**Background**

Offices, trainers and sales teams keep A4 papers that change often and have to look tidy in front of a customer. They need a presentation ring binder: a folding cover with rings for punched sheets, a title that shows on the front, and a place for loose papers. The maker is an office stationery firm and plans 500,000 a year.

**Goals**

- Hold 200 sheets of 80 g/m² paper (a 21 mm stack, 1 kg) in a square pile, kept flat at any fill from 20 sheets up.
- All rings open and shut together by hand. Opening takes at most 35 N on each half of one ring, pulled apart in its upper third.
- Open ring tips stand at least 12 mm apart. Shut, they leave no gap or step over 0.5 mm.
- The rings stay shut when the full binder is held spine up or stands on a shelf.
- The rings last 10,000 openings.
- The front shows an A4 title sheet. Loose A4 sheets stand at least 100 mm deep inside the front cover.

**Constraints**

- Paper: four 6 mm holes at 80 mm pitch, centres 12 mm from the edge (ISO 838 punching, extended to four holes).
- Dividers 225 mm wide must not stick out of the shut binder.
- Shut size at most 350 mm high, 300 mm deep and 50 mm thick. Empty mass at most 550 g.
- Indoor use at 5 to 40 °C, handled daily and wiped with a damp cloth. No rust where hands or paper touch.
- The maker has no dies for pressing a recess into the end of a rod or wire. Its tumbling barrel doesn't take long, thin pieces.

# The design

**What the paper asks of the rings**

Two hundred sheets weigh 10 N. With the spine up, they pull the rings apart at about mid-stack, 16 mm above the line on which a ring half turns. That is 160 N·mm. On a shelf the same 10 N acts along the binder, which doesn't open the rings. The hardest load on one ring is the user's pull: 35 N on each half, at 25 mm above the cover.

**Rings on the back cover, not on the spine**

Round rings on the spine would fit within 50 mm, but the pile fans round their curve and nothing straight is left for a presser to slide on. I put D-shaped rings on the back cover. Their straight legs keep the pile square.

The sheets come to rest about 7.6 mm above the cover, where their holes pass onto the leg's lower bend. The presser's wire stops at 32.7 mm, which leaves 25 mm for the stack. The rings then stand 38 mm high, and hinge centres 41 mm apart clear them. The mechanism's centre lies 18.5 mm from the back hinge, so the shut spine clears the bows by 1.5 mm.

**A cover that takes pockets in one weld**

A polypropylene sheet with creased hinges would be simple, but it doesn't weld by high frequency, so the pockets would need another joint. Paper-covered board wipes badly. I choose greyboard between two skins of 0.25 mm white soft PVC, with pockets of 0.2 mm clear PVC. One die stroke welds and trims all the film.

The boards are 2 mm thick: 342 cm³ at about 0.72 g/cm³ is 246 g. Board of 3 mm would add 123 g and break the mass limit. The boards stop 2.5 mm short of each panel's edge: 1 mm for the weld and 1.5 mm for the film to slope down to it. At each hinge this gives a flat web of both skins, 2 mm wide and 0.5 mm thick, which folds. Steel-rule dies cut the boards with rounded corners, so that they don't pierce the film.

Panels of 260 x 318 mm cover the dividers. A 225 mm divider ends at most 244 mm from the hinge, with its holes' play taken up.

**One spring for four rings**

End levers would ease opening, but they add pieces, and the force turns out low enough without them. Separate springs add pieces too. Instead, two hinge plates lie edge to edge inside an arched steel housing and are slightly too wide for it. The housing is the only spring.

Its rims are 19.3 mm apart inside. Shut, the plates slope 7.5° down to their joint and spread each rim by 0.15 mm. Flat, they spread it by 0.22 mm, since 8.57 x (1 − cos 7.5°) adds 0.07. So the plates snap away from flat in both directions. Square inner edges could rest face to face at dead centre, so these are round. The outer edges are round too, since they turn in the rims.

I estimate the squeeze at 530 N shut, still to be tested. The joint lies 1.12 mm below the rims' line and the tips 34.3 mm above it:

- Tips held shut: 530 x 1.12 / 34.3 = 17 N in all. The sheets ask for 160 / 34.3 = 5 N.
- Pulling a ring apart 25 mm above the cover: 530 x 1.12 / 22.8 = 26 N on each half.

The housing is C45 strip, 0.35 mm thick, cold-rolled to a yield of about 600 MPa. I estimate 500 MPa in the plain arch at dead centre. Soft C45, at about 430 MPa, would take a set.

**Making one ring move the other three**

A pull on an end ring twists its plate. With the closing moment of 593 N·mm spread along the 200 mm bearing edge, a 1.3 mm plate, with a torsion constant of 6.6 mm⁴, twists by 593 x 120 / (80,000 x 6.6) = 0.13 rad, or about 8°, from end to end. At 1 mm it would twist 2.2 times as much, about the whole swing, and the far ring could stay shut. The plates are therefore 1.3 mm C45. Four tabs on each reach over the other plate and keep the joint level.

Four dimples in the housing's crown stop the plates when open. They are set for 9° above flat. The sprung crown sinks by an estimated 0.3 mm, which leaves about 7°.

**Rings that let a page across**

The rings are 3 mm hard-drawn low-carbon wire. At 35 N the foot sees 35 x 22 / 2.65 = 290 MPa. Wire of 2.5 mm would see about 500 MPa, which is near its limit.

A cone on the straight half enters a socket in the curved half and catches tips that are up to 0.6 mm out of line. With no die for a recess, the socket is drilled and countersunk. Each foot is swaged into an oblong hole, so it can't turn.

**Holding the pile flat**

A wire compressor on the two middle legs stays at any height by friction, because its strands stand 2.6 mm apart and pinch the 3 mm wire. Two eyes, 8 mm to one side of the legs, free it when it is slid lengthwise. It is 1.5 mm spring wire, with its ends under a crimped stainless steel sleeve.

**Tools for half a million**

- **Housing:** progressive die and press. The walls of its seats slope, its beads are shallow, and its holes are pierced after forming. It is too long to tumble, so its edges must leave the dies clean.
- **Hinge plates:** blanked, then tabbed and coined to a width of 9.87 mm, which sets the preload. One shape serves both sides.
- **Rings and compressor:** wire former, with centre-line bend radii of at least one wire diameter.
- **Sleeve:** stamped from soft stainless steel strip as a channel, and crimped.
- **Finish:** nickel on housing, plates, rings and compressor; the sleeve stays bare.
- **Bought:** two plated semi-tubular rivets, 3.6 mm, with low 7 mm heads.

**Order of assembly**

1. Swage the ring halves into their plates.
2. Hook the straight halves up through the housing's slots, tips first, then the curved ones. Mesh the tabs with the rings wide open.
3. Spring the plates into the rims and roll the lips under them.
4. Stack films and boards, weld, and pierce the rivet holes.
5. Rivet the mechanism on from outside the back cover.
6. Crimp the sleeve, and fit the compressor with the rings open.

**Check against the brief**

- **200 sheets, square and flat from 20 up:** met for room. There is room for 25 mm, and the compressor slides from 9 to 33 mm above the cover. Its wire comes down to 8.4 mm, and 20 sheets reach 9.7. Its grip on the legs is still to be worked out.
- **All rings together, at 35 N or less:** to be tested. With friction and twist I expect 20 to 27 N. Another 0.05 mm of preload at each rim would make it about 35 N, so the plates' width needs a tolerance first.
- **Tips 12 mm apart:** met, with about 17.2 mm sprung, or about 15.5 if one plate lags.
- **Gap and step of 0.5 mm:** not shown yet. As drawn, the joint leaves a tapering groove 0.3 mm wide, and the tabs allow 0.2 mm of step. The scatter of four bent and swaged pairs comes on top, and has to be worked out.
- **Rings stay shut:** met by calculation, 17 N against 5; the squeeze is to be tested.
- **10,000 openings:** to be tested, once fatigue at the housing's beads and slots and the plates' notches is calculated.
- **Title and loose sheets:** met. The outer pocket is 310 mm deep inside and the inner one 129 mm.
- **Punching and dividers:** met, with rings at 80 mm pitch and 16 mm of cover beyond the divider.
- **Shut size:** met, at 318 x 262 x 44.6 mm over rivet heads and title pocket, against 350 x 300 x 50.
- **Mass:** met. I aimed for 460 g; the pieces add up to about 490, against 550.
- **5 to 40 °C, wiping and rust:** the film wipes clean and stands 40 °C, since soft PVC serves up to about 60; folding at 5 °C is to be tested. So is rust at the lips, because they are rolled after plating, where the nickel may craze. Both hands and paper touch the sleeve, and blackened steel hardly resists damp, so it is stainless steel strip. Its harder crimp is to be tried on the wire.

These weak spots remain:

- The open position has little in hand. A crown 0.06 mm low leaves 6.6° past flat; its tolerance is not set yet.
- The housing yields slightly, once, at its beads and slots. The squeeze this costs must be known before the plates' width is fixed.
- Working one ring stresses a plate to an estimated 320 MPa at a tab's notch, against 430.
- Nothing latches the cover. On a part-filled binder the front cover sinks about 2° onto the rings.
- The compressor has no detent, and pages under it can't cross the rings until it is taken off. The spine has no label pocket.

design.py (build123d, millimetres) builds the pieces and their assembly, and ends with product, the parts list, where each made piece names the folder of its shop programs. Its other words: bodies: what moves as one, the first standing still; joins: how the copies of a body hold; joints: a tree, each at 0 in the pose drawn; holds_by: the pair that keeps a setting, or hand, or load; flexible: thin and springy; stops: copies that meet at the end of a range; loops: pins that close a linkage; followers: pushed along until they touch; order: each copy with the way it comes from, and how far; show: about six seconds of the product at work; set: formed after fitting; comes_out: pulls right out; along: threaded on before the wire is fixed; bends: pressed aside as the other moves; limbs: a latch, tab or flap that bends as part of its piece; carries: the load of its use; yearly: how many are made in a year; spec: the ratings, loads, sizes and flows of such a product; turn: leaves its place by turning.

FILE: design.py
"""A4 presentation binder with four 25 mm D-rings, lying open."""

from math import acos, asin, atan2, cos, degrees, pi, radians, sin, sqrt, tan

from build123d import *


# Cover
HEIGHT, PANEL, SPINE = 318, 260, 41  # widths run to the hinge centres
CORNER = 4
BOARD, FILM, CLEAR = 2, 0.25, 0.2  # greyboard, white film, clear film
LAND, SLOPE = 1, 1.5  # weld round each panel, and the film's run from there up to the board
POCKET_H = 130
TITLE_H = 311  # pocket on the outside of the front cover
FOLD, FOLD_OVER = 90, 120  # shut, and how far the front cover folds over a back cover that lies flat
MECHANISM_X = SPINE / 2 + 18.5

# Rivets
RIVET_PITCH, RIVET_HOLE = 278, 3.8
RIVET_D, RIVET_BORE, RIVET_ROLL = 3.6, 2.6, 5.8
RIVET_HEAD, RIVET_HEAD_H = 7, 0.4

# Housing; heights are from the inside of the back cover
HOUSING_L, HOUSING_W = 289, 20
STRIP = 0.35
RIM_R, RIM_Z, CROWN = 0.8, 2.2, 3  # inside of the rims, and the arch's rise above them
LIP_TURN, LIP_L = 45, 266  # turned under the plates, the lips stand on the cover
RIB_R, RIB_H, BLEND = 3.5, 0.4, 1  # rib along the crown
SEAT_R, SEAT_WALL = 4.2, 48  # a rivet seat's floor, and its wall's slope
NOSE_W, NOSE_L, NOTCH = 19, 292, 0.6  # the rounded ends, before they are cropped and notched
BEAD_OFFSET, BEAD_R, BEAD_ARC = 8, 3, 33  # cross beads beside the rings
BEAD_DEPTH = 0.3  # shallow, so that they bend with the arch
DIMPLE_R = 5.5  # in the crown under each ring; its underside is the open stop
SLOT_X, SLOT_L, SLOT_W = 6.2, 5.2, 4

# Hinge plates
PLATE, PLATE_L = 1.3, 252  # stiff enough in twist for one ring to work all four; both long edges are coined fully round
BEARING_L = 200  # of the outer edge: beyond it the rivet seats make the arch too stiff to spring
TILT, OPEN_TILT = 7.5, 9  # below and above dead centre; sprung, the crown sinks 0.3 and stops them at 7 above
PRELOAD = 0.15  # with the rings closed, each rim is sprung outward by this from where it is drawn
TAB_PAIRS, TAB_PLAY = (20, 88), 0.2  # from the middle; in each pair a tab of one plate flanks a tab of the other
TAB_W, TAB_L, TAB_ANGLE, TAB_R, RELIEF = 4, 0.6, 50, 2, 1.6
TAB_GAP = 0.15  # to the other plate with the rings closed: more than a die bend's scatter and the nickel take up
FOOT_HOLE, FOOT_KEY, FOOT_OFFSET = 3.1, 3.8, 3.5  # oblong, so that the swaged foot can't turn; from the pivot

# Rings: ISO 838 punching extended to four holes, 6 mm holes at 80 mm
RING_PITCH, WIRE = 80, 3
LEG_X = 10.5  # the straight leg, which takes a stack of 25 under the compressor
BOW_X, BOW_Z, BOW_R = -2, 20, 12.5  # the curved half's lower arc; the bow clears the shut spine by 1.5
RING_Z = 36.5  # the tips meet over the toggle's joint, along the line on which they close
FOOT, KNEE_R = 1.1, 3  # the bends out of the housing and at the top of the leg
TIP_CONE, SOCKET_D, SOCKET_DEPTH, SOCKET_MOUTH = 0.9, 1.5, 1, 2.4
COLLAR_D, COLLAR_H, SWAGE_D, SWAGE_H = 4.2, 0.4, 4.6, 0.5

# Compressor
LOOP_L, LOOP_WIRE, LOOP_R = 149, 1.5, 3
PINCH = 0.4  # the strands are this much closer than the ring wire is thick
WAIST, EYE_W, END_W = 3.2, 8.6, 9.6  # between the strands' centres
EYE_L, EYE_OFFSET, END_L = 14, 8, 11
SLEEVE_L, SEAM = 18, 0.2
LOOP_Z = 12  # its place on the legs

# Worked out
WIDTH = 2 * PANEL + SPINE
PANEL_X = (PANEL + SPINE) / 2
INSET = LAND + SLOPE
COVER = BOARD + 2 * FILM
FOLD_RISE = LAND * (4 / pi - 1)  # a hinge web that curls through 90 degrees turns about a line this far above it
MID_Z = RIVET_HEAD_H + COVER / 2
TOP_Z = RIVET_HEAD_H + COVER
RIVET_YS = (-RIVET_PITCH / 2, RIVET_PITCH / 2)
RING_YS = [k * RING_PITCH for k in (-1.5, -0.5, 0.5, 1.5)]
BEAD_YS = [y + side * BEAD_OFFSET for y in RING_YS for side in (-1, 1)][1:-1]
TAB_YS = sorted(end * y + side * (TAB_W + TAB_PLAY) / 2 for y, side in zip(TAB_PAIRS, (1, -1)) for end in (-1, 1))
RIM_X = HOUSING_W / 2 - STRIP - RIM_R
ARCH_R = (RIM_X**2 + CROWN**2 - RIM_R**2) / (2 * (CROWN - RIM_R))
ARCH_Z = RIM_Z + CROWN - ARCH_R
EDGE_R = PLATE / 2
PIVOT_X = RIM_X + RIM_R + PRELOAD - EDGE_R  # centre of a plate's outer edge
SPAN = (PIVOT_X - EDGE_R) / cos(radians(TILT))  # from there to the centre of its inner edge
DIMPLE_Z = RIM_Z + SPAN * sin(radians(OPEN_TILT)) + sqrt((DIMPLE_R + STRIP + EDGE_R) ** 2 - EDGE_R**2)


def polar(length, angle):
    return Vector(length * cos(radians(angle)), length * sin(radians(angle)))


# Cover


def make_board(width):
    with BuildPart() as board:
        with BuildSketch():
            RectangleRounded(width - 2 * INSET, HEIGHT - 2 * INSET, CORNER - INSET)
        extrude(amount=BOARD / 2, both=True)
    return board.part


def make_front_board():
    return make_board(PANEL)


def make_spine_board():
    return make_board(SPINE)


def make_back_board():
    with BuildPart() as board:
        add(make_board(PANEL))
        with Locations([(MECHANISM_X - PANEL_X, y) for y in RIVET_YS]):
            Hole(RIVET_HOLE / 2)
    return board.part


def relief(lift):
    """Half the cover from the weld plane up to a layer of film: a pad over each board."""
    with BuildPart() as half:
        with BuildSketch(Plane.XY.offset(lift)):
            RectangleRounded(WIDTH, HEIGHT, CORNER)
        extrude(amount=-lift - BOARD)
        for x, width in ((-PANEL_X, PANEL), (0, SPINE), (PANEL_X, PANEL)):
            for z, inset in ((lift, LAND), (lift + BOARD / 2, INSET)):
                with BuildSketch(Plane((x, 0, z))):
                    RectangleRounded(width - 2 * inset, HEIGHT - 2 * inset, CORNER - inset)
            loft()
    return half.part


def make_skin():
    with BuildPart() as skin:
        add(relief(FILM))
        add(relief(0), mode=Mode.SUBTRACT)
        with Locations([(MECHANISM_X, y) for y in RIVET_YS]):
            Hole(RIVET_HOLE / 2)
    return skin.part


def make_pocket(height, foot):
    """Clear film over the front panel, from its edge at y = foot."""
    with BuildPart() as pocket:
        add(relief(FILM + CLEAR))
        add(relief(FILM), mode=Mode.SUBTRACT)
        with Locations((-PANEL_X, foot)):
            Box(PANEL, 2 * height, 2 * COVER, mode=Mode.INTERSECT)
    return pocket.part


def make_inner_pocket():
    return make_pocket(POCKET_H, -HEIGHT / 2)


def make_title_pocket():
    return make_pocket(TITLE_H, HEIGHT / 2)


def make_rivet():
    """Semi-tubular rivet with its tail rolled over; the head bears on z = 0."""
    grip, roll = COVER + STRIP, (RIVET_ROLL - RIVET_BORE) / 4
    with BuildPart() as rivet:
        with BuildSketch(Plane.XZ):
            with BuildLine():
                Polyline((RIVET_HEAD / 2, -RIVET_HEAD_H / 4), (RIVET_HEAD / 2, 0), (RIVET_D / 2, 0), (RIVET_D / 2, grip), (RIVET_ROLL / 2, grip))
                RadiusArc((RIVET_ROLL / 2, grip), (RIVET_BORE / 2, grip), -roll)
                Polyline((RIVET_BORE / 2, grip), (RIVET_BORE / 2, grip / 2), (0, grip / 4), (0, -RIVET_HEAD_H))
                TangentArc((0, -RIVET_HEAD_H), (RIVET_HEAD / 2, -RIVET_HEAD_H / 4), tangent=(1, 0))
            make_face()
        revolve(axis=Axis.Z)
    return rivet.part


# Housing


def seat(skin):
    """The room above a rivet seat: a sloping wall round the rivet, open toward the end."""
    floor = SEAT_R + (STRIP - skin) * tan(radians(SEAT_WALL / 2))
    top = Vector(floor, skin) + polar(HOUSING_W / 2, SEAT_WALL)
    with BuildPart() as room:
        with BuildSketch(Plane.XZ) as wall:
            Polygon((0, skin), (floor, skin), top, (0, top.Y), align=None)
            fillet(wall.vertices().sort_by_distance((floor, skin))[0], BLEND + STRIP - skin)
        revolve(wall.sketch, Axis.Z, 180)
        extrude(room.faces().filter_by(Plane.XZ), HOUSING_W, dir=(0, -1, 0))
    return room.part


def bead(skin):
    """The room in a cross bead, which follows the arch."""
    with BuildPart() as room:
        with BuildSketch(Plane.YZ.rotated((0, -BEAD_ARC / 2, 0))):
            with Locations((0, ARCH_R + STRIP + BEAD_R - BEAD_DEPTH)):
                Circle(r := BEAD_R + STRIP - skin)
        revolve(axis=Axis.Y, revolution_arc=BEAD_ARC)
        for end in room.faces().filter_by(GeomType.PLANE):
            with Locations(Plane(end)):
                Sphere(r, arc_size1=0, align=(Align.CENTER, Align.CENTER, Align.MIN))
    return room.part


def arch(skin, length):
    """All that lies under the housing's underside (skin = 0) or its top (skin = STRIP)."""
    crown, rim = RIM_Z + CROWN + skin, RIM_R + skin
    shoulder = Vector(RIM_X, RIM_Z) + polar(rim, 90 - degrees(asin(RIM_X / (ARCH_R - RIM_R))))
    with BuildPart() as form:
        with BuildSketch(Plane.XZ) as section:
            with BuildLine():
                ThreePointArc((-shoulder.X, shoulder.Y), (0, crown), shoulder)
                for side in (-1, 1):
                    RadiusArc((side * shoulder.X, shoulder.Y), (side * (RIM_X + rim), RIM_Z), side * rim)
                Polyline((RIM_X + rim, RIM_Z), (RIM_X + rim, -RIB_R), (-RIM_X - rim, -RIB_R), (-RIM_X - rim, RIM_Z))
            make_face()
            with Locations((0, RIM_Z + CROWN + RIB_H - RIB_R)):
                Circle(RIB_R + skin)
            fillet(section.vertices().group_by(Axis.Y)[-1], 2 * BLEND - skin)
        extrude(amount=length / 2, both=True)
        with Locations(Location((0, RIVET_YS[0])), Location((0, RIVET_YS[1]), 180)):
            add(seat(skin), mode=Mode.SUBTRACT)
        fillet([e for e in form.edges(Select.NEW) if e.bounding_box().min.Z > RIM_Z], BLEND + skin)
        with Locations([(0, y, ARCH_Z) for y in BEAD_YS]):
            add(bead(skin), mode=Mode.SUBTRACT)
        fillet(form.edges(Select.NEW), BLEND + skin)
        with Locations([(0, y, DIMPLE_Z) for y in RING_YS]):
            Sphere(DIMPLE_R + STRIP - skin, mode=Mode.SUBTRACT)
        fillet(form.edges(Select.NEW), BLEND + skin)
    return form.part


def make_housing(closed=True):
    """The arch is the toggle's spring. Its lips leave the press straight, and are closed under the plates."""
    with BuildPart() as housing:
        add(arch(STRIP, NOSE_L))
        add(arch(0, NOSE_L), mode=Mode.SUBTRACT)
        with BuildSketch(Plane.XY.offset(RIM_Z)):
            with GridLocations(HOUSING_W, 0, 2, 1):
                Rectangle(2 * (RIM_R + STRIP), 2 * HOUSING_L)
        extrude(amount=-HOUSING_W, mode=Mode.SUBTRACT)
        with BuildSketch():
            with GridLocations(2 * SLOT_X, RING_PITCH, 2, len(RING_YS)):
                SlotOverall(SLOT_L, SLOT_W)
        extrude(amount=HOUSING_W, mode=Mode.SUBTRACT)
        with BuildSketch(Plane.XZ):
            with BuildLine():
                r = RIM_R + STRIP / 2
                lip = (RIM_Z - (RIM_R + STRIP) * sin(radians(LIP_TURN))) / cos(radians(LIP_TURN))
                if closed:
                    curl = JernArc((RIM_X + r, RIM_Z), (0, -1), r, -LIP_TURN)
                    PolarLine(curl @ 1, lip, direction=curl % 1)
                else:
                    PolarLine((RIM_X + r, RIM_Z), r * radians(LIP_TURN) + lip, -90)
            trace(line_width=STRIP)
            mirror(about=Plane.YZ)
        extrude(amount=LIP_L / 2, both=True)
        with BuildSketch():
            SlotOverall(NOSE_L, NOSE_W, rotation=90)
            Rectangle(2 * HOUSING_W, LIP_L)
            Rectangle(2 * HOUSING_W, HOUSING_L, mode=Mode.INTERSECT)
            with GridLocations(0, HOUSING_L, 1, 2):
                Ellipse(SEAT_R, NOTCH, mode=Mode.SUBTRACT)
            with Locations([(0, y) for y in RIVET_YS]):
                Circle(RIVET_HOLE / 2, mode=Mode.SUBTRACT)
        extrude(amount=HOUSING_W, both=True, mode=Mode.INTERSECT)
    return housing.part


# Hinge plates

MATE = Vector(SPAN, 0) + polar(PLATE, TILT)  # centre of the other plate's inner edge, with the rings closed
TAB_ROOT = MATE.X - (PLATE + TAB_GAP + MATE.Y * cos(radians(TAB_ANGLE))) / sin(radians(TAB_ANGLE)) - (TAB_R + EDGE_R) * tan(radians(TAB_ANGLE / 2))


def make_hinge_plate(over=0):
    """It pivots on the y axis. The round inner edges roll on each other, so that the plates can't rest flat.
    The tabs reach over the other plate, and keep the two level and in line; in the die they are bent further by `over` degrees."""
    notch = SPAN + EDGE_R - TAB_ROOT
    with BuildPart() as plate:
        with BuildSketch(Plane.XZ):
            with Locations((SPAN / 2, 0)):
                SlotCenterToCenter(SPAN, PLATE)
        extrude(amount=PLATE_L / 2, both=True)
        with BuildSketch():
            with Locations((-EDGE_R, 0)):
                Rectangle(PLATE, PLATE_L)
                Rectangle(PLATE, BEARING_L, mode=Mode.SUBTRACT)
            with Locations([(FOOT_OFFSET, y) for y in RING_YS]):
                SlotOverall(FOOT_KEY, FOOT_HOLE, rotation=90)
            with Locations([(SPAN + EDGE_R, y) for y in TAB_YS]):
                Rectangle(2 * notch, TAB_W + RELIEF)
                with GridLocations(0, TAB_W + RELIEF, 1, 2):
                    SlotCenterToCenter(2 * notch, RELIEF)
        extrude(amount=PLATE, both=True, mode=Mode.SUBTRACT)
        with BuildSketch([Plane.XZ.offset(-y) for y in TAB_YS]):
            with BuildLine():
                bend = JernArc((TAB_ROOT, 0), (1, 0), (TAB_R + EDGE_R) * TAB_ANGLE / (TAB_ANGLE + over), TAB_ANGLE + over)
                PolarLine(bend @ 1, TAB_L, TAB_ANGLE + over)
            trace(line_width=PLATE)
        extrude(amount=TAB_W / 2, both=True)
    return plate.part


# Rings. Each half has its origin in the plate's hole, with z square to the plate and x toward the joint.

FOOT_AT = Vector(PIVOT_X, RIM_Z) + polar(FOOT_OFFSET, 180 + TILT)
KNEE_AT = FOOT_AT + polar(FOOT, 90 + TILT) + polar(KNEE_R, TILT)  # centre of the straight half's first bend
CRANK = degrees(acos((KNEE_AT.X + KNEE_R - LEG_X) / (2 * KNEE_R)))
LEG_Z, HOOK_Z = KNEE_AT.Y + 2 * KNEE_R * sin(radians(CRANK)), RING_Z - KNEE_R  # the ends of the straight leg
ENTRY = TIP_CONE - (WIRE - SOCKET_MOUTH) / 2  # of the cone into the socket


def curved_moves():
    """Feeds, and bends as (angle, radius)."""
    centres = Vector(BOW_X + KNEE_AT.X, BOW_Z - KNEE_AT.Y)
    heading = degrees(atan2(centres.Y, centres.X) + asin((BOW_R + KNEE_R) / centres.length))
    between = sqrt(centres.length**2 - (BOW_R + KNEE_R) ** 2)
    return [FOOT, (heading - 90 + TILT, KNEE_R), between, (90 - heading, BOW_R), RING_Z - BOW_R - BOW_Z, (-90, BOW_R), -BOW_X]


def straight_moves():
    return [FOOT, (TILT + CRANK, KNEE_R), (-CRANK, KNEE_R), HOOK_Z - LEG_Z, (-90, KNEE_R), LEG_X - KNEE_R + ENTRY]


def ring_path(moves, tail=0):
    with BuildLine(Plane.XZ) as path:
        last = Line((0, -tail), (0, moves[0]))
        for move in moves[1:]:
            if isinstance(move, tuple):
                last = JernArc(last @ 1, last % 1, move[1], move[0])
            else:
                last = Line(last @ 1, last @ 1 + (last % 1) * move)
    return path.wire()


def ring_half(moves, tail):
    """The bent wire. With no tail, its foot is swaged: it fills the oblong hole, with a collar above the plate and a head below."""
    path = ring_path(moves, tail or 0)
    with BuildPart() as half:
        with BuildSketch(Plane(path @ 0)):
            Circle(WIRE / 2)
        sweep(path=path)
        if not tail:
            with BuildSketch():
                SlotOverall(FOOT_KEY, FOOT_HOLE, rotation=90)
            extrude(amount=PLATE / 2, both=True)
            with Locations((0, 0, (PLATE + COLLAR_H) / 2)):
                Cylinder(COLLAR_D / 2, COLLAR_H)
            with Locations((0, 0, -(PLATE + SWAGE_H) / 2)):
                Cylinder(SWAGE_D / 2, SWAGE_H)
            fillet(half.edges().group_by(Axis.Z)[0], SWAGE_H / 2)
    return half.part, Plane(path @ 1, z_dir=path % 1)


def make_curved_half(tail=None):
    wire, tip = ring_half(curved_moves(), tail)
    with BuildPart() as half:
        add(wire)
        with Locations(tip):
            CounterSinkHole(SOCKET_D / 2, SOCKET_MOUTH / 2, SOCKET_DEPTH, 90)
    return half.part


def make_straight_half(tail=None):
    wire, tip = ring_half(straight_moves(), tail)
    with BuildPart() as half:
        add(wire)
        chamfer(half.faces().sort_by_distance(tip.origin)[0].edges(), TIP_CONE)
        if tail:
            chamfer(half.edges().group_by(Axis.Z)[0], TIP_CONE)
    return half.part


# Compressor


def loop_path():
    """One length of wire; its ends meet under the sleeve."""
    strand, end = (WIRE + LOOP_WIRE - PINCH) / 2, (LOOP_L - LOOP_WIRE) / 2
    halves = []
    for way in (1, -1):
        eye = RING_PITCH / 2 - way * EYE_OFFSET
        stations = [(WAIST / 2, SLEEVE_L / 2 + 1), (strand, eye - EYE_L / 2), (EYE_W / 2, eye), (strand, eye + EYE_L / 2), (strand, end - END_L), (END_W / 2, end)]
        halves += [(way * x, way * y) for x, y in stations] + [(-way * x, way * y) for x, y in stations[::-1]]
    with BuildLine() as path:
        FilletPolyline((WAIST / 2, SEAM / 2), *halves, (WAIST / 2, -SEAM / 2), radius=LOOP_R)
    return path.wire()


def make_compressor():
    path = loop_path()
    with BuildPart() as loop:
        with BuildSketch(Plane(path @ 0, z_dir=path % 0)):
            Circle(LOOP_WIRE / 2)
        sweep(path=path)
    return loop.part


def make_sleeve(closed=True):
    """A channel whose legs are crimped under both strands."""
    r = (LOOP_WIRE + STRIP) / 2
    with BuildPart() as sleeve:
        with BuildSketch(Plane.XZ):
            with BuildLine():
                back = Line((0, r), (WAIST / 2, r))
                side = JernArc(back @ 1, (1, 0), r, -180 if closed else -90)
                PolarLine(side @ 1, (WAIST - SEAM) / 2 + (0 if closed else r * radians(90)), direction=side % 1)
            trace(line_width=STRIP)
            mirror(about=Plane.YZ)
        extrude(amount=SLEEVE_L / 2, both=True)
    return sleeve.part


if __name__ == "__main__":
    skin, plate, rivet = make_skin(), make_hinge_plate(), make_rivet()
    curved, straight = make_curved_half(), make_straight_half()
    inside, outside = Location((0, 0, MID_Z)), Location((0, 0, MID_Z), (180, 0, 0))
    base = Location((MECHANISM_X, 0, TOP_Z))
    left, right = (base * Rot(Z=turn) * Location((-PIVOT_X, 0, RIM_Z), (0, TILT, 0)) for turn in (0, 180))
    on_legs = base * Pos(LEG_X, 0, LOOP_Z)
    assembly = Compound(children=[
        outside * skin,  # Outer skin-1
        inside * skin,  # Inner skin-1
        Location((-PANEL_X, 0, MID_Z)) * make_front_board(),  # Front board-1
        Location((0, 0, MID_Z)) * make_spine_board(),  # Spine board-1
        Location((PANEL_X, 0, MID_Z)) * make_back_board(),  # Back board-1
        inside * make_inner_pocket(),  # Inner pocket-1
        outside * make_title_pocket(),  # Title pocket-1
        base * make_housing(),  # Housing-1
        *[place * plate for place in (left, right)],  # Hinge plate
        *[left * Pos(FOOT_OFFSET, y) * curved for y in RING_YS],  # Curved ring half
        *[right * Pos(FOOT_OFFSET, -y) * straight for y in RING_YS],  # Straight ring half
        *[Location((MECHANISM_X, y, RIVET_HEAD_H)) * rivet for y in RIVET_YS],  # Rivet
        on_legs * make_compressor(),  # Compressor-1
        on_legs * make_sleeve(),  # Sleeve-1
    ])

CURVED = [f"Curved ring half-{k}" for k in (1, 2, 3, 4)]
STRAIGHT = [f"Straight ring half-{k}" for k in (1, 2, 3, 4)]
PIVOT_Z = TOP_Z + RIM_Z
JOINT = [MECHANISM_X, 0, PIVOT_Z - PIVOT_X * tan(radians(TILT))]
UP, DOWN = [0, 0, 1], [0, 0, -1]
SWING = TILT + OPEN_TILT
LEAN = polar(1, 90 - TILT)  # of the ring feet, toward the middle


def flap(name, skin, side, carries):
    """What lies beyond a hinge folds up from the spine."""
    x0, x1 = sorted((side * SPINE / 2, side * WIDTH))
    # Lifted off the table, a cover also folds back by 90 degrees
    return {"name": name, "of": skin, "box": [[x0, -HEIGHT, -COVER], [x1, HEIGHT, COVER]], "with": carries,
            "at": [side * SPINE / 2, 0, MID_Z + FOLD_RISE], "axis": [0, -side, 0], "range": [0, FOLD if side > 0 else FOLD_OVER], "holds_by": "hand"}


product = {
    "name": "A4 ring binder with four 25 mm D-rings",
    "yearly": 500000,
    "pieces": {
        # The PVC is soft, plasticised film, and the card is greyboard
        "Outer skin": {"folder": "skin", "material": "PVC", "finish": "white plastic", "flexible": True, "set": True},
        "Inner skin": {"folder": "skin", "material": "PVC", "finish": "white plastic", "flexible": True, "set": True},
        "Front board": {"folder": "front_board", "material": "card", "finish": "grey card"},
        "Spine board": {"folder": "spine_board", "material": "card", "finish": "grey card"},
        "Back board": {"folder": "back_board", "material": "card", "finish": "grey card"},
        "Inner pocket": {"folder": "inner_pocket", "material": "PVC", "finish": "clear", "flexible": True, "set": True},
        "Title pocket": {"folder": "title_pocket", "material": "PVC", "finish": "clear", "flexible": True, "set": True},
        # The strip is lightly cold-rolled, not annealed: yield 600 MPa and 12% elongation. The arch works at 500 MPa, and the dimples stretch it by 8%
        "Housing": {"folder": "housing", "material": "steel C45", "finish": "nickel", "flexible": True, "set": True},
        "Hinge plate": {"folder": "hinge_plate", "material": "steel C45", "finish": "nickel"},
        # The ring wire is hard drawn, not annealed
        "Curved ring half": {"folder": "curved_half", "material": "cold-heading steel C10C", "finish": "nickel", "set": True},
        "Straight ring half": {"folder": "straight_half", "material": "cold-heading steel C10C", "finish": "nickel", "set": True},
        "Rivet": {"bought": "semi-tubular binder rivet 3.6 x 5, low domed head 7", "material": "steel", "finish": "nickel", "grams": 0.34, "set": True},
        "Compressor": {"folder": "compressor", "material": "spring steel", "finish": "nickel", "flexible": True},
        # Soft-annealed strip, for the crimp
        "Sleeve": {"folder": "sleeve", "material": "stainless steel", "finish": "stainless steel", "set": True},
    },

    "bodies": {
        "spine": ["Spine board-1", "Outer skin-1", "Inner skin-1"],
        "left plate": ["Hinge plate-1", *CURVED],
        "right plate": ["Hinge plate-2", *STRAIGHT],
        "compressor": ["Compressor-1", "Sleeve-1"],
    },

    "joins": [
        ["Inner skin-1", "Outer skin-1", "weld"],  # high-frequency welds, along rim and hinges
        ["Inner pocket-1", "Inner skin-1", "weld"],
        ["Title pocket-1", "Outer skin-1", "weld"],
        *[[half, "Hinge plate-1", "stake"] for half in CURVED],
        *[[half, "Hinge plate-2", "stake"] for half in STRAIGHT],
        ["Rivet-1", "Housing-1", "stake"],
        ["Rivet-2", "Housing-1", "stake"],
        ["Sleeve-1", "Compressor-1", "crimp"],
    ],
    # Each cover folds on the web of both skins. Its lining is welded to it and has no joint of its own
    "limbs": [
        flap("front cover", "Outer skin-1", -1, ["Front board-1", "Title pocket-1"]),
        flap("front lining", "Inner skin-1", -1, ["Inner pocket-1"]),
        flap("back cover", "Outer skin-1", 1, ["Back board-1", "Housing-1", "Rivet-1", "Rivet-2"]),
        flap("back lining", "Inner skin-1", 1, []),
    ],
    "followers": [
        {"joint": "front lining", "between": ["front lining", "Front board-1"], "toward": -1},
        {"joint": "back lining", "between": ["back lining", "Back board-1"], "toward": -1},
    ],
    # The plates spread the housing on their way through dead centre. It squeezes them with 530 N shut and 790 N flat, and holds the tips
    # shut with 17 N in all; 15 N at the tip of an end ring, or 18 N at a middle one, flips all four.
    "joints": [
        {"name": "rings", "type": "hinge", "on": "back cover", "moves": "left plate", "at": [MECHANISM_X - PIVOT_X, 0, PIVOT_Z],
         "axis": [0, -1, 0], "range": [0, SWING], "holds_by": ["Housing-1", "Hinge plate-1"]},
        # The toggle has no pin: the plates' round edges roll on each other between the tabs
        {"name": "toggle", "type": "hinge", "on": "left plate", "moves": "right plate", "at": JOINT, "axis": [0, 1, 0], "range": [0, 2 * SWING]},
        # The compressor also slides lengthwise, until its eyes free the legs; it comes off so, with the rings open
        {"name": "compressor", "type": "slide", "on": "right plate", "moves": "compressor", "at": [MECHANISM_X + LEG_X, RING_YS[1], TOP_Z + LOOP_Z],
         "axis": UP, "range": [LEG_Z - LOOP_Z, HOOK_Z - LOOP_Z], "comes_out": True, "holds_by": ["Compressor-1", STRAIGHT[1]]},
    ],
    # Both rims spread alike, each pressed by its own plate
    "loops": [{"between": ["back cover", "right plate"], "type": "slot", "at": [MECHANISM_X + PIVOT_X, 0, PIVOT_Z], "axis": [0, 1, 0], "along": [1, 0, 0]}],
    "bends": [["Housing-1", "Hinge plate-2"]],
    "stops": [
        {"joint": "rings", "at": 0, "between": [CURVED[0], STRAIGHT[0]]},
        {"joint": "rings", "at": SWING, "between": ["Hinge plate-1", "Housing-1"]},
    ],
    "order": [
        # The films are stacked flat and oversize; one stroke of the welder shapes, joins and trims them. The rivet holes are pierced after it.
        {"put": ["Title pocket-1"]},
        {"put": ["Outer skin-1"], "from": UP, "travel": 10},
        {"put": ["Front board-1", "Spine board-1", "Back board-1"], "from": UP, "travel": 10},
        {"put": ["Inner skin-1"], "from": UP, "travel": 10},
        {"put": ["Inner pocket-1"], "from": UP, "travel": 10},
        # Form jaws hold each half by its bow and tip, while its foot is swaged into the bare plate
        {"group": "left", "steps": [{"put": ["Hinge plate-1"]}, {"put": CURVED, "from": [LEAN.X, 0, LEAN.Y], "travel": 10}]},
        {"group": "right", "steps": [{"put": ["Hinge plate-2"]}, {"put": STRAIGHT, "from": [-LEAN.X, 0, LEAN.Y], "travel": 10}]},
        {"group": "clip", "steps": [{"put": ["Compressor-1"]}, {"put": ["Sleeve-1"], "from": UP, "travel": 10}]},
        {"group": "mechanism", "steps": [
            {"put": ["Housing-1"]},
            # Each plate is hooked through its slots tips first, turning as it goes
            {"put": ["@right"], "path": [[-1, 0, -2], [-4, 0, -1], [0, 0, -45]]},
            # Round the hooks by its eyes, then slid until it grips; the maker does this last of all, with the rings open
            {"put": ["@clip"], "path": [[0, EYE_OFFSET, 0], [0, 0, RING_Z - LOOP_Z], [-2 * LEG_X, 0, 0]]},
            # The tabs mesh with the rings wide open; the outer edges are then sprung into the rims, and the lips rolled under them
            {"put": ["@left"], "turn": {"at": JOINT, "axis": [0, -1, 0], "angle": 2 * TILT}, "path": [[-1, 0, -1], [0, 0, -45]]},
        ]},
        {"put": ["@mechanism"], "from": UP, "travel": 15},
        {"put": ["Rivet-1", "Rivet-2"], "from": DOWN, "travel": 10},
    ],
    # 200 sheets in the rings: with the spine up, and standing on a shelf
    "carries": [{"on": STRAIGHT, "newtons": 10, "way": way} for way in ([1, 0, 0], [0, -1, 0])],
    "spec": {"size": [WIDTH, HEIGHT, None], "grams": 460,
             "loads": [{"on": STRAIGHT[1], "newtons": 20, "way": [1, 0, 0], "at": [MECHANISM_X + LEG_X, RING_YS[1], TOP_Z + HOOK_Z]}]},  # a finger opens one ring
    "show": [
        {"move": {"rings": SWING}, "seconds": 0.8},
        {"move": {"compressor": HOOK_Z - LOOP_Z}, "seconds": 0.8},
        {"move": {"compressor": 0}, "seconds": 0.8},
        {"move": {"rings": 0}, "seconds": 0.6},
        {"move": {"front cover": FOLD, "back cover": FOLD}, "seconds": 1.7},
        {"move": {"front cover": 0, "back cover": 0}, "seconds": 1.4},
    ],
}
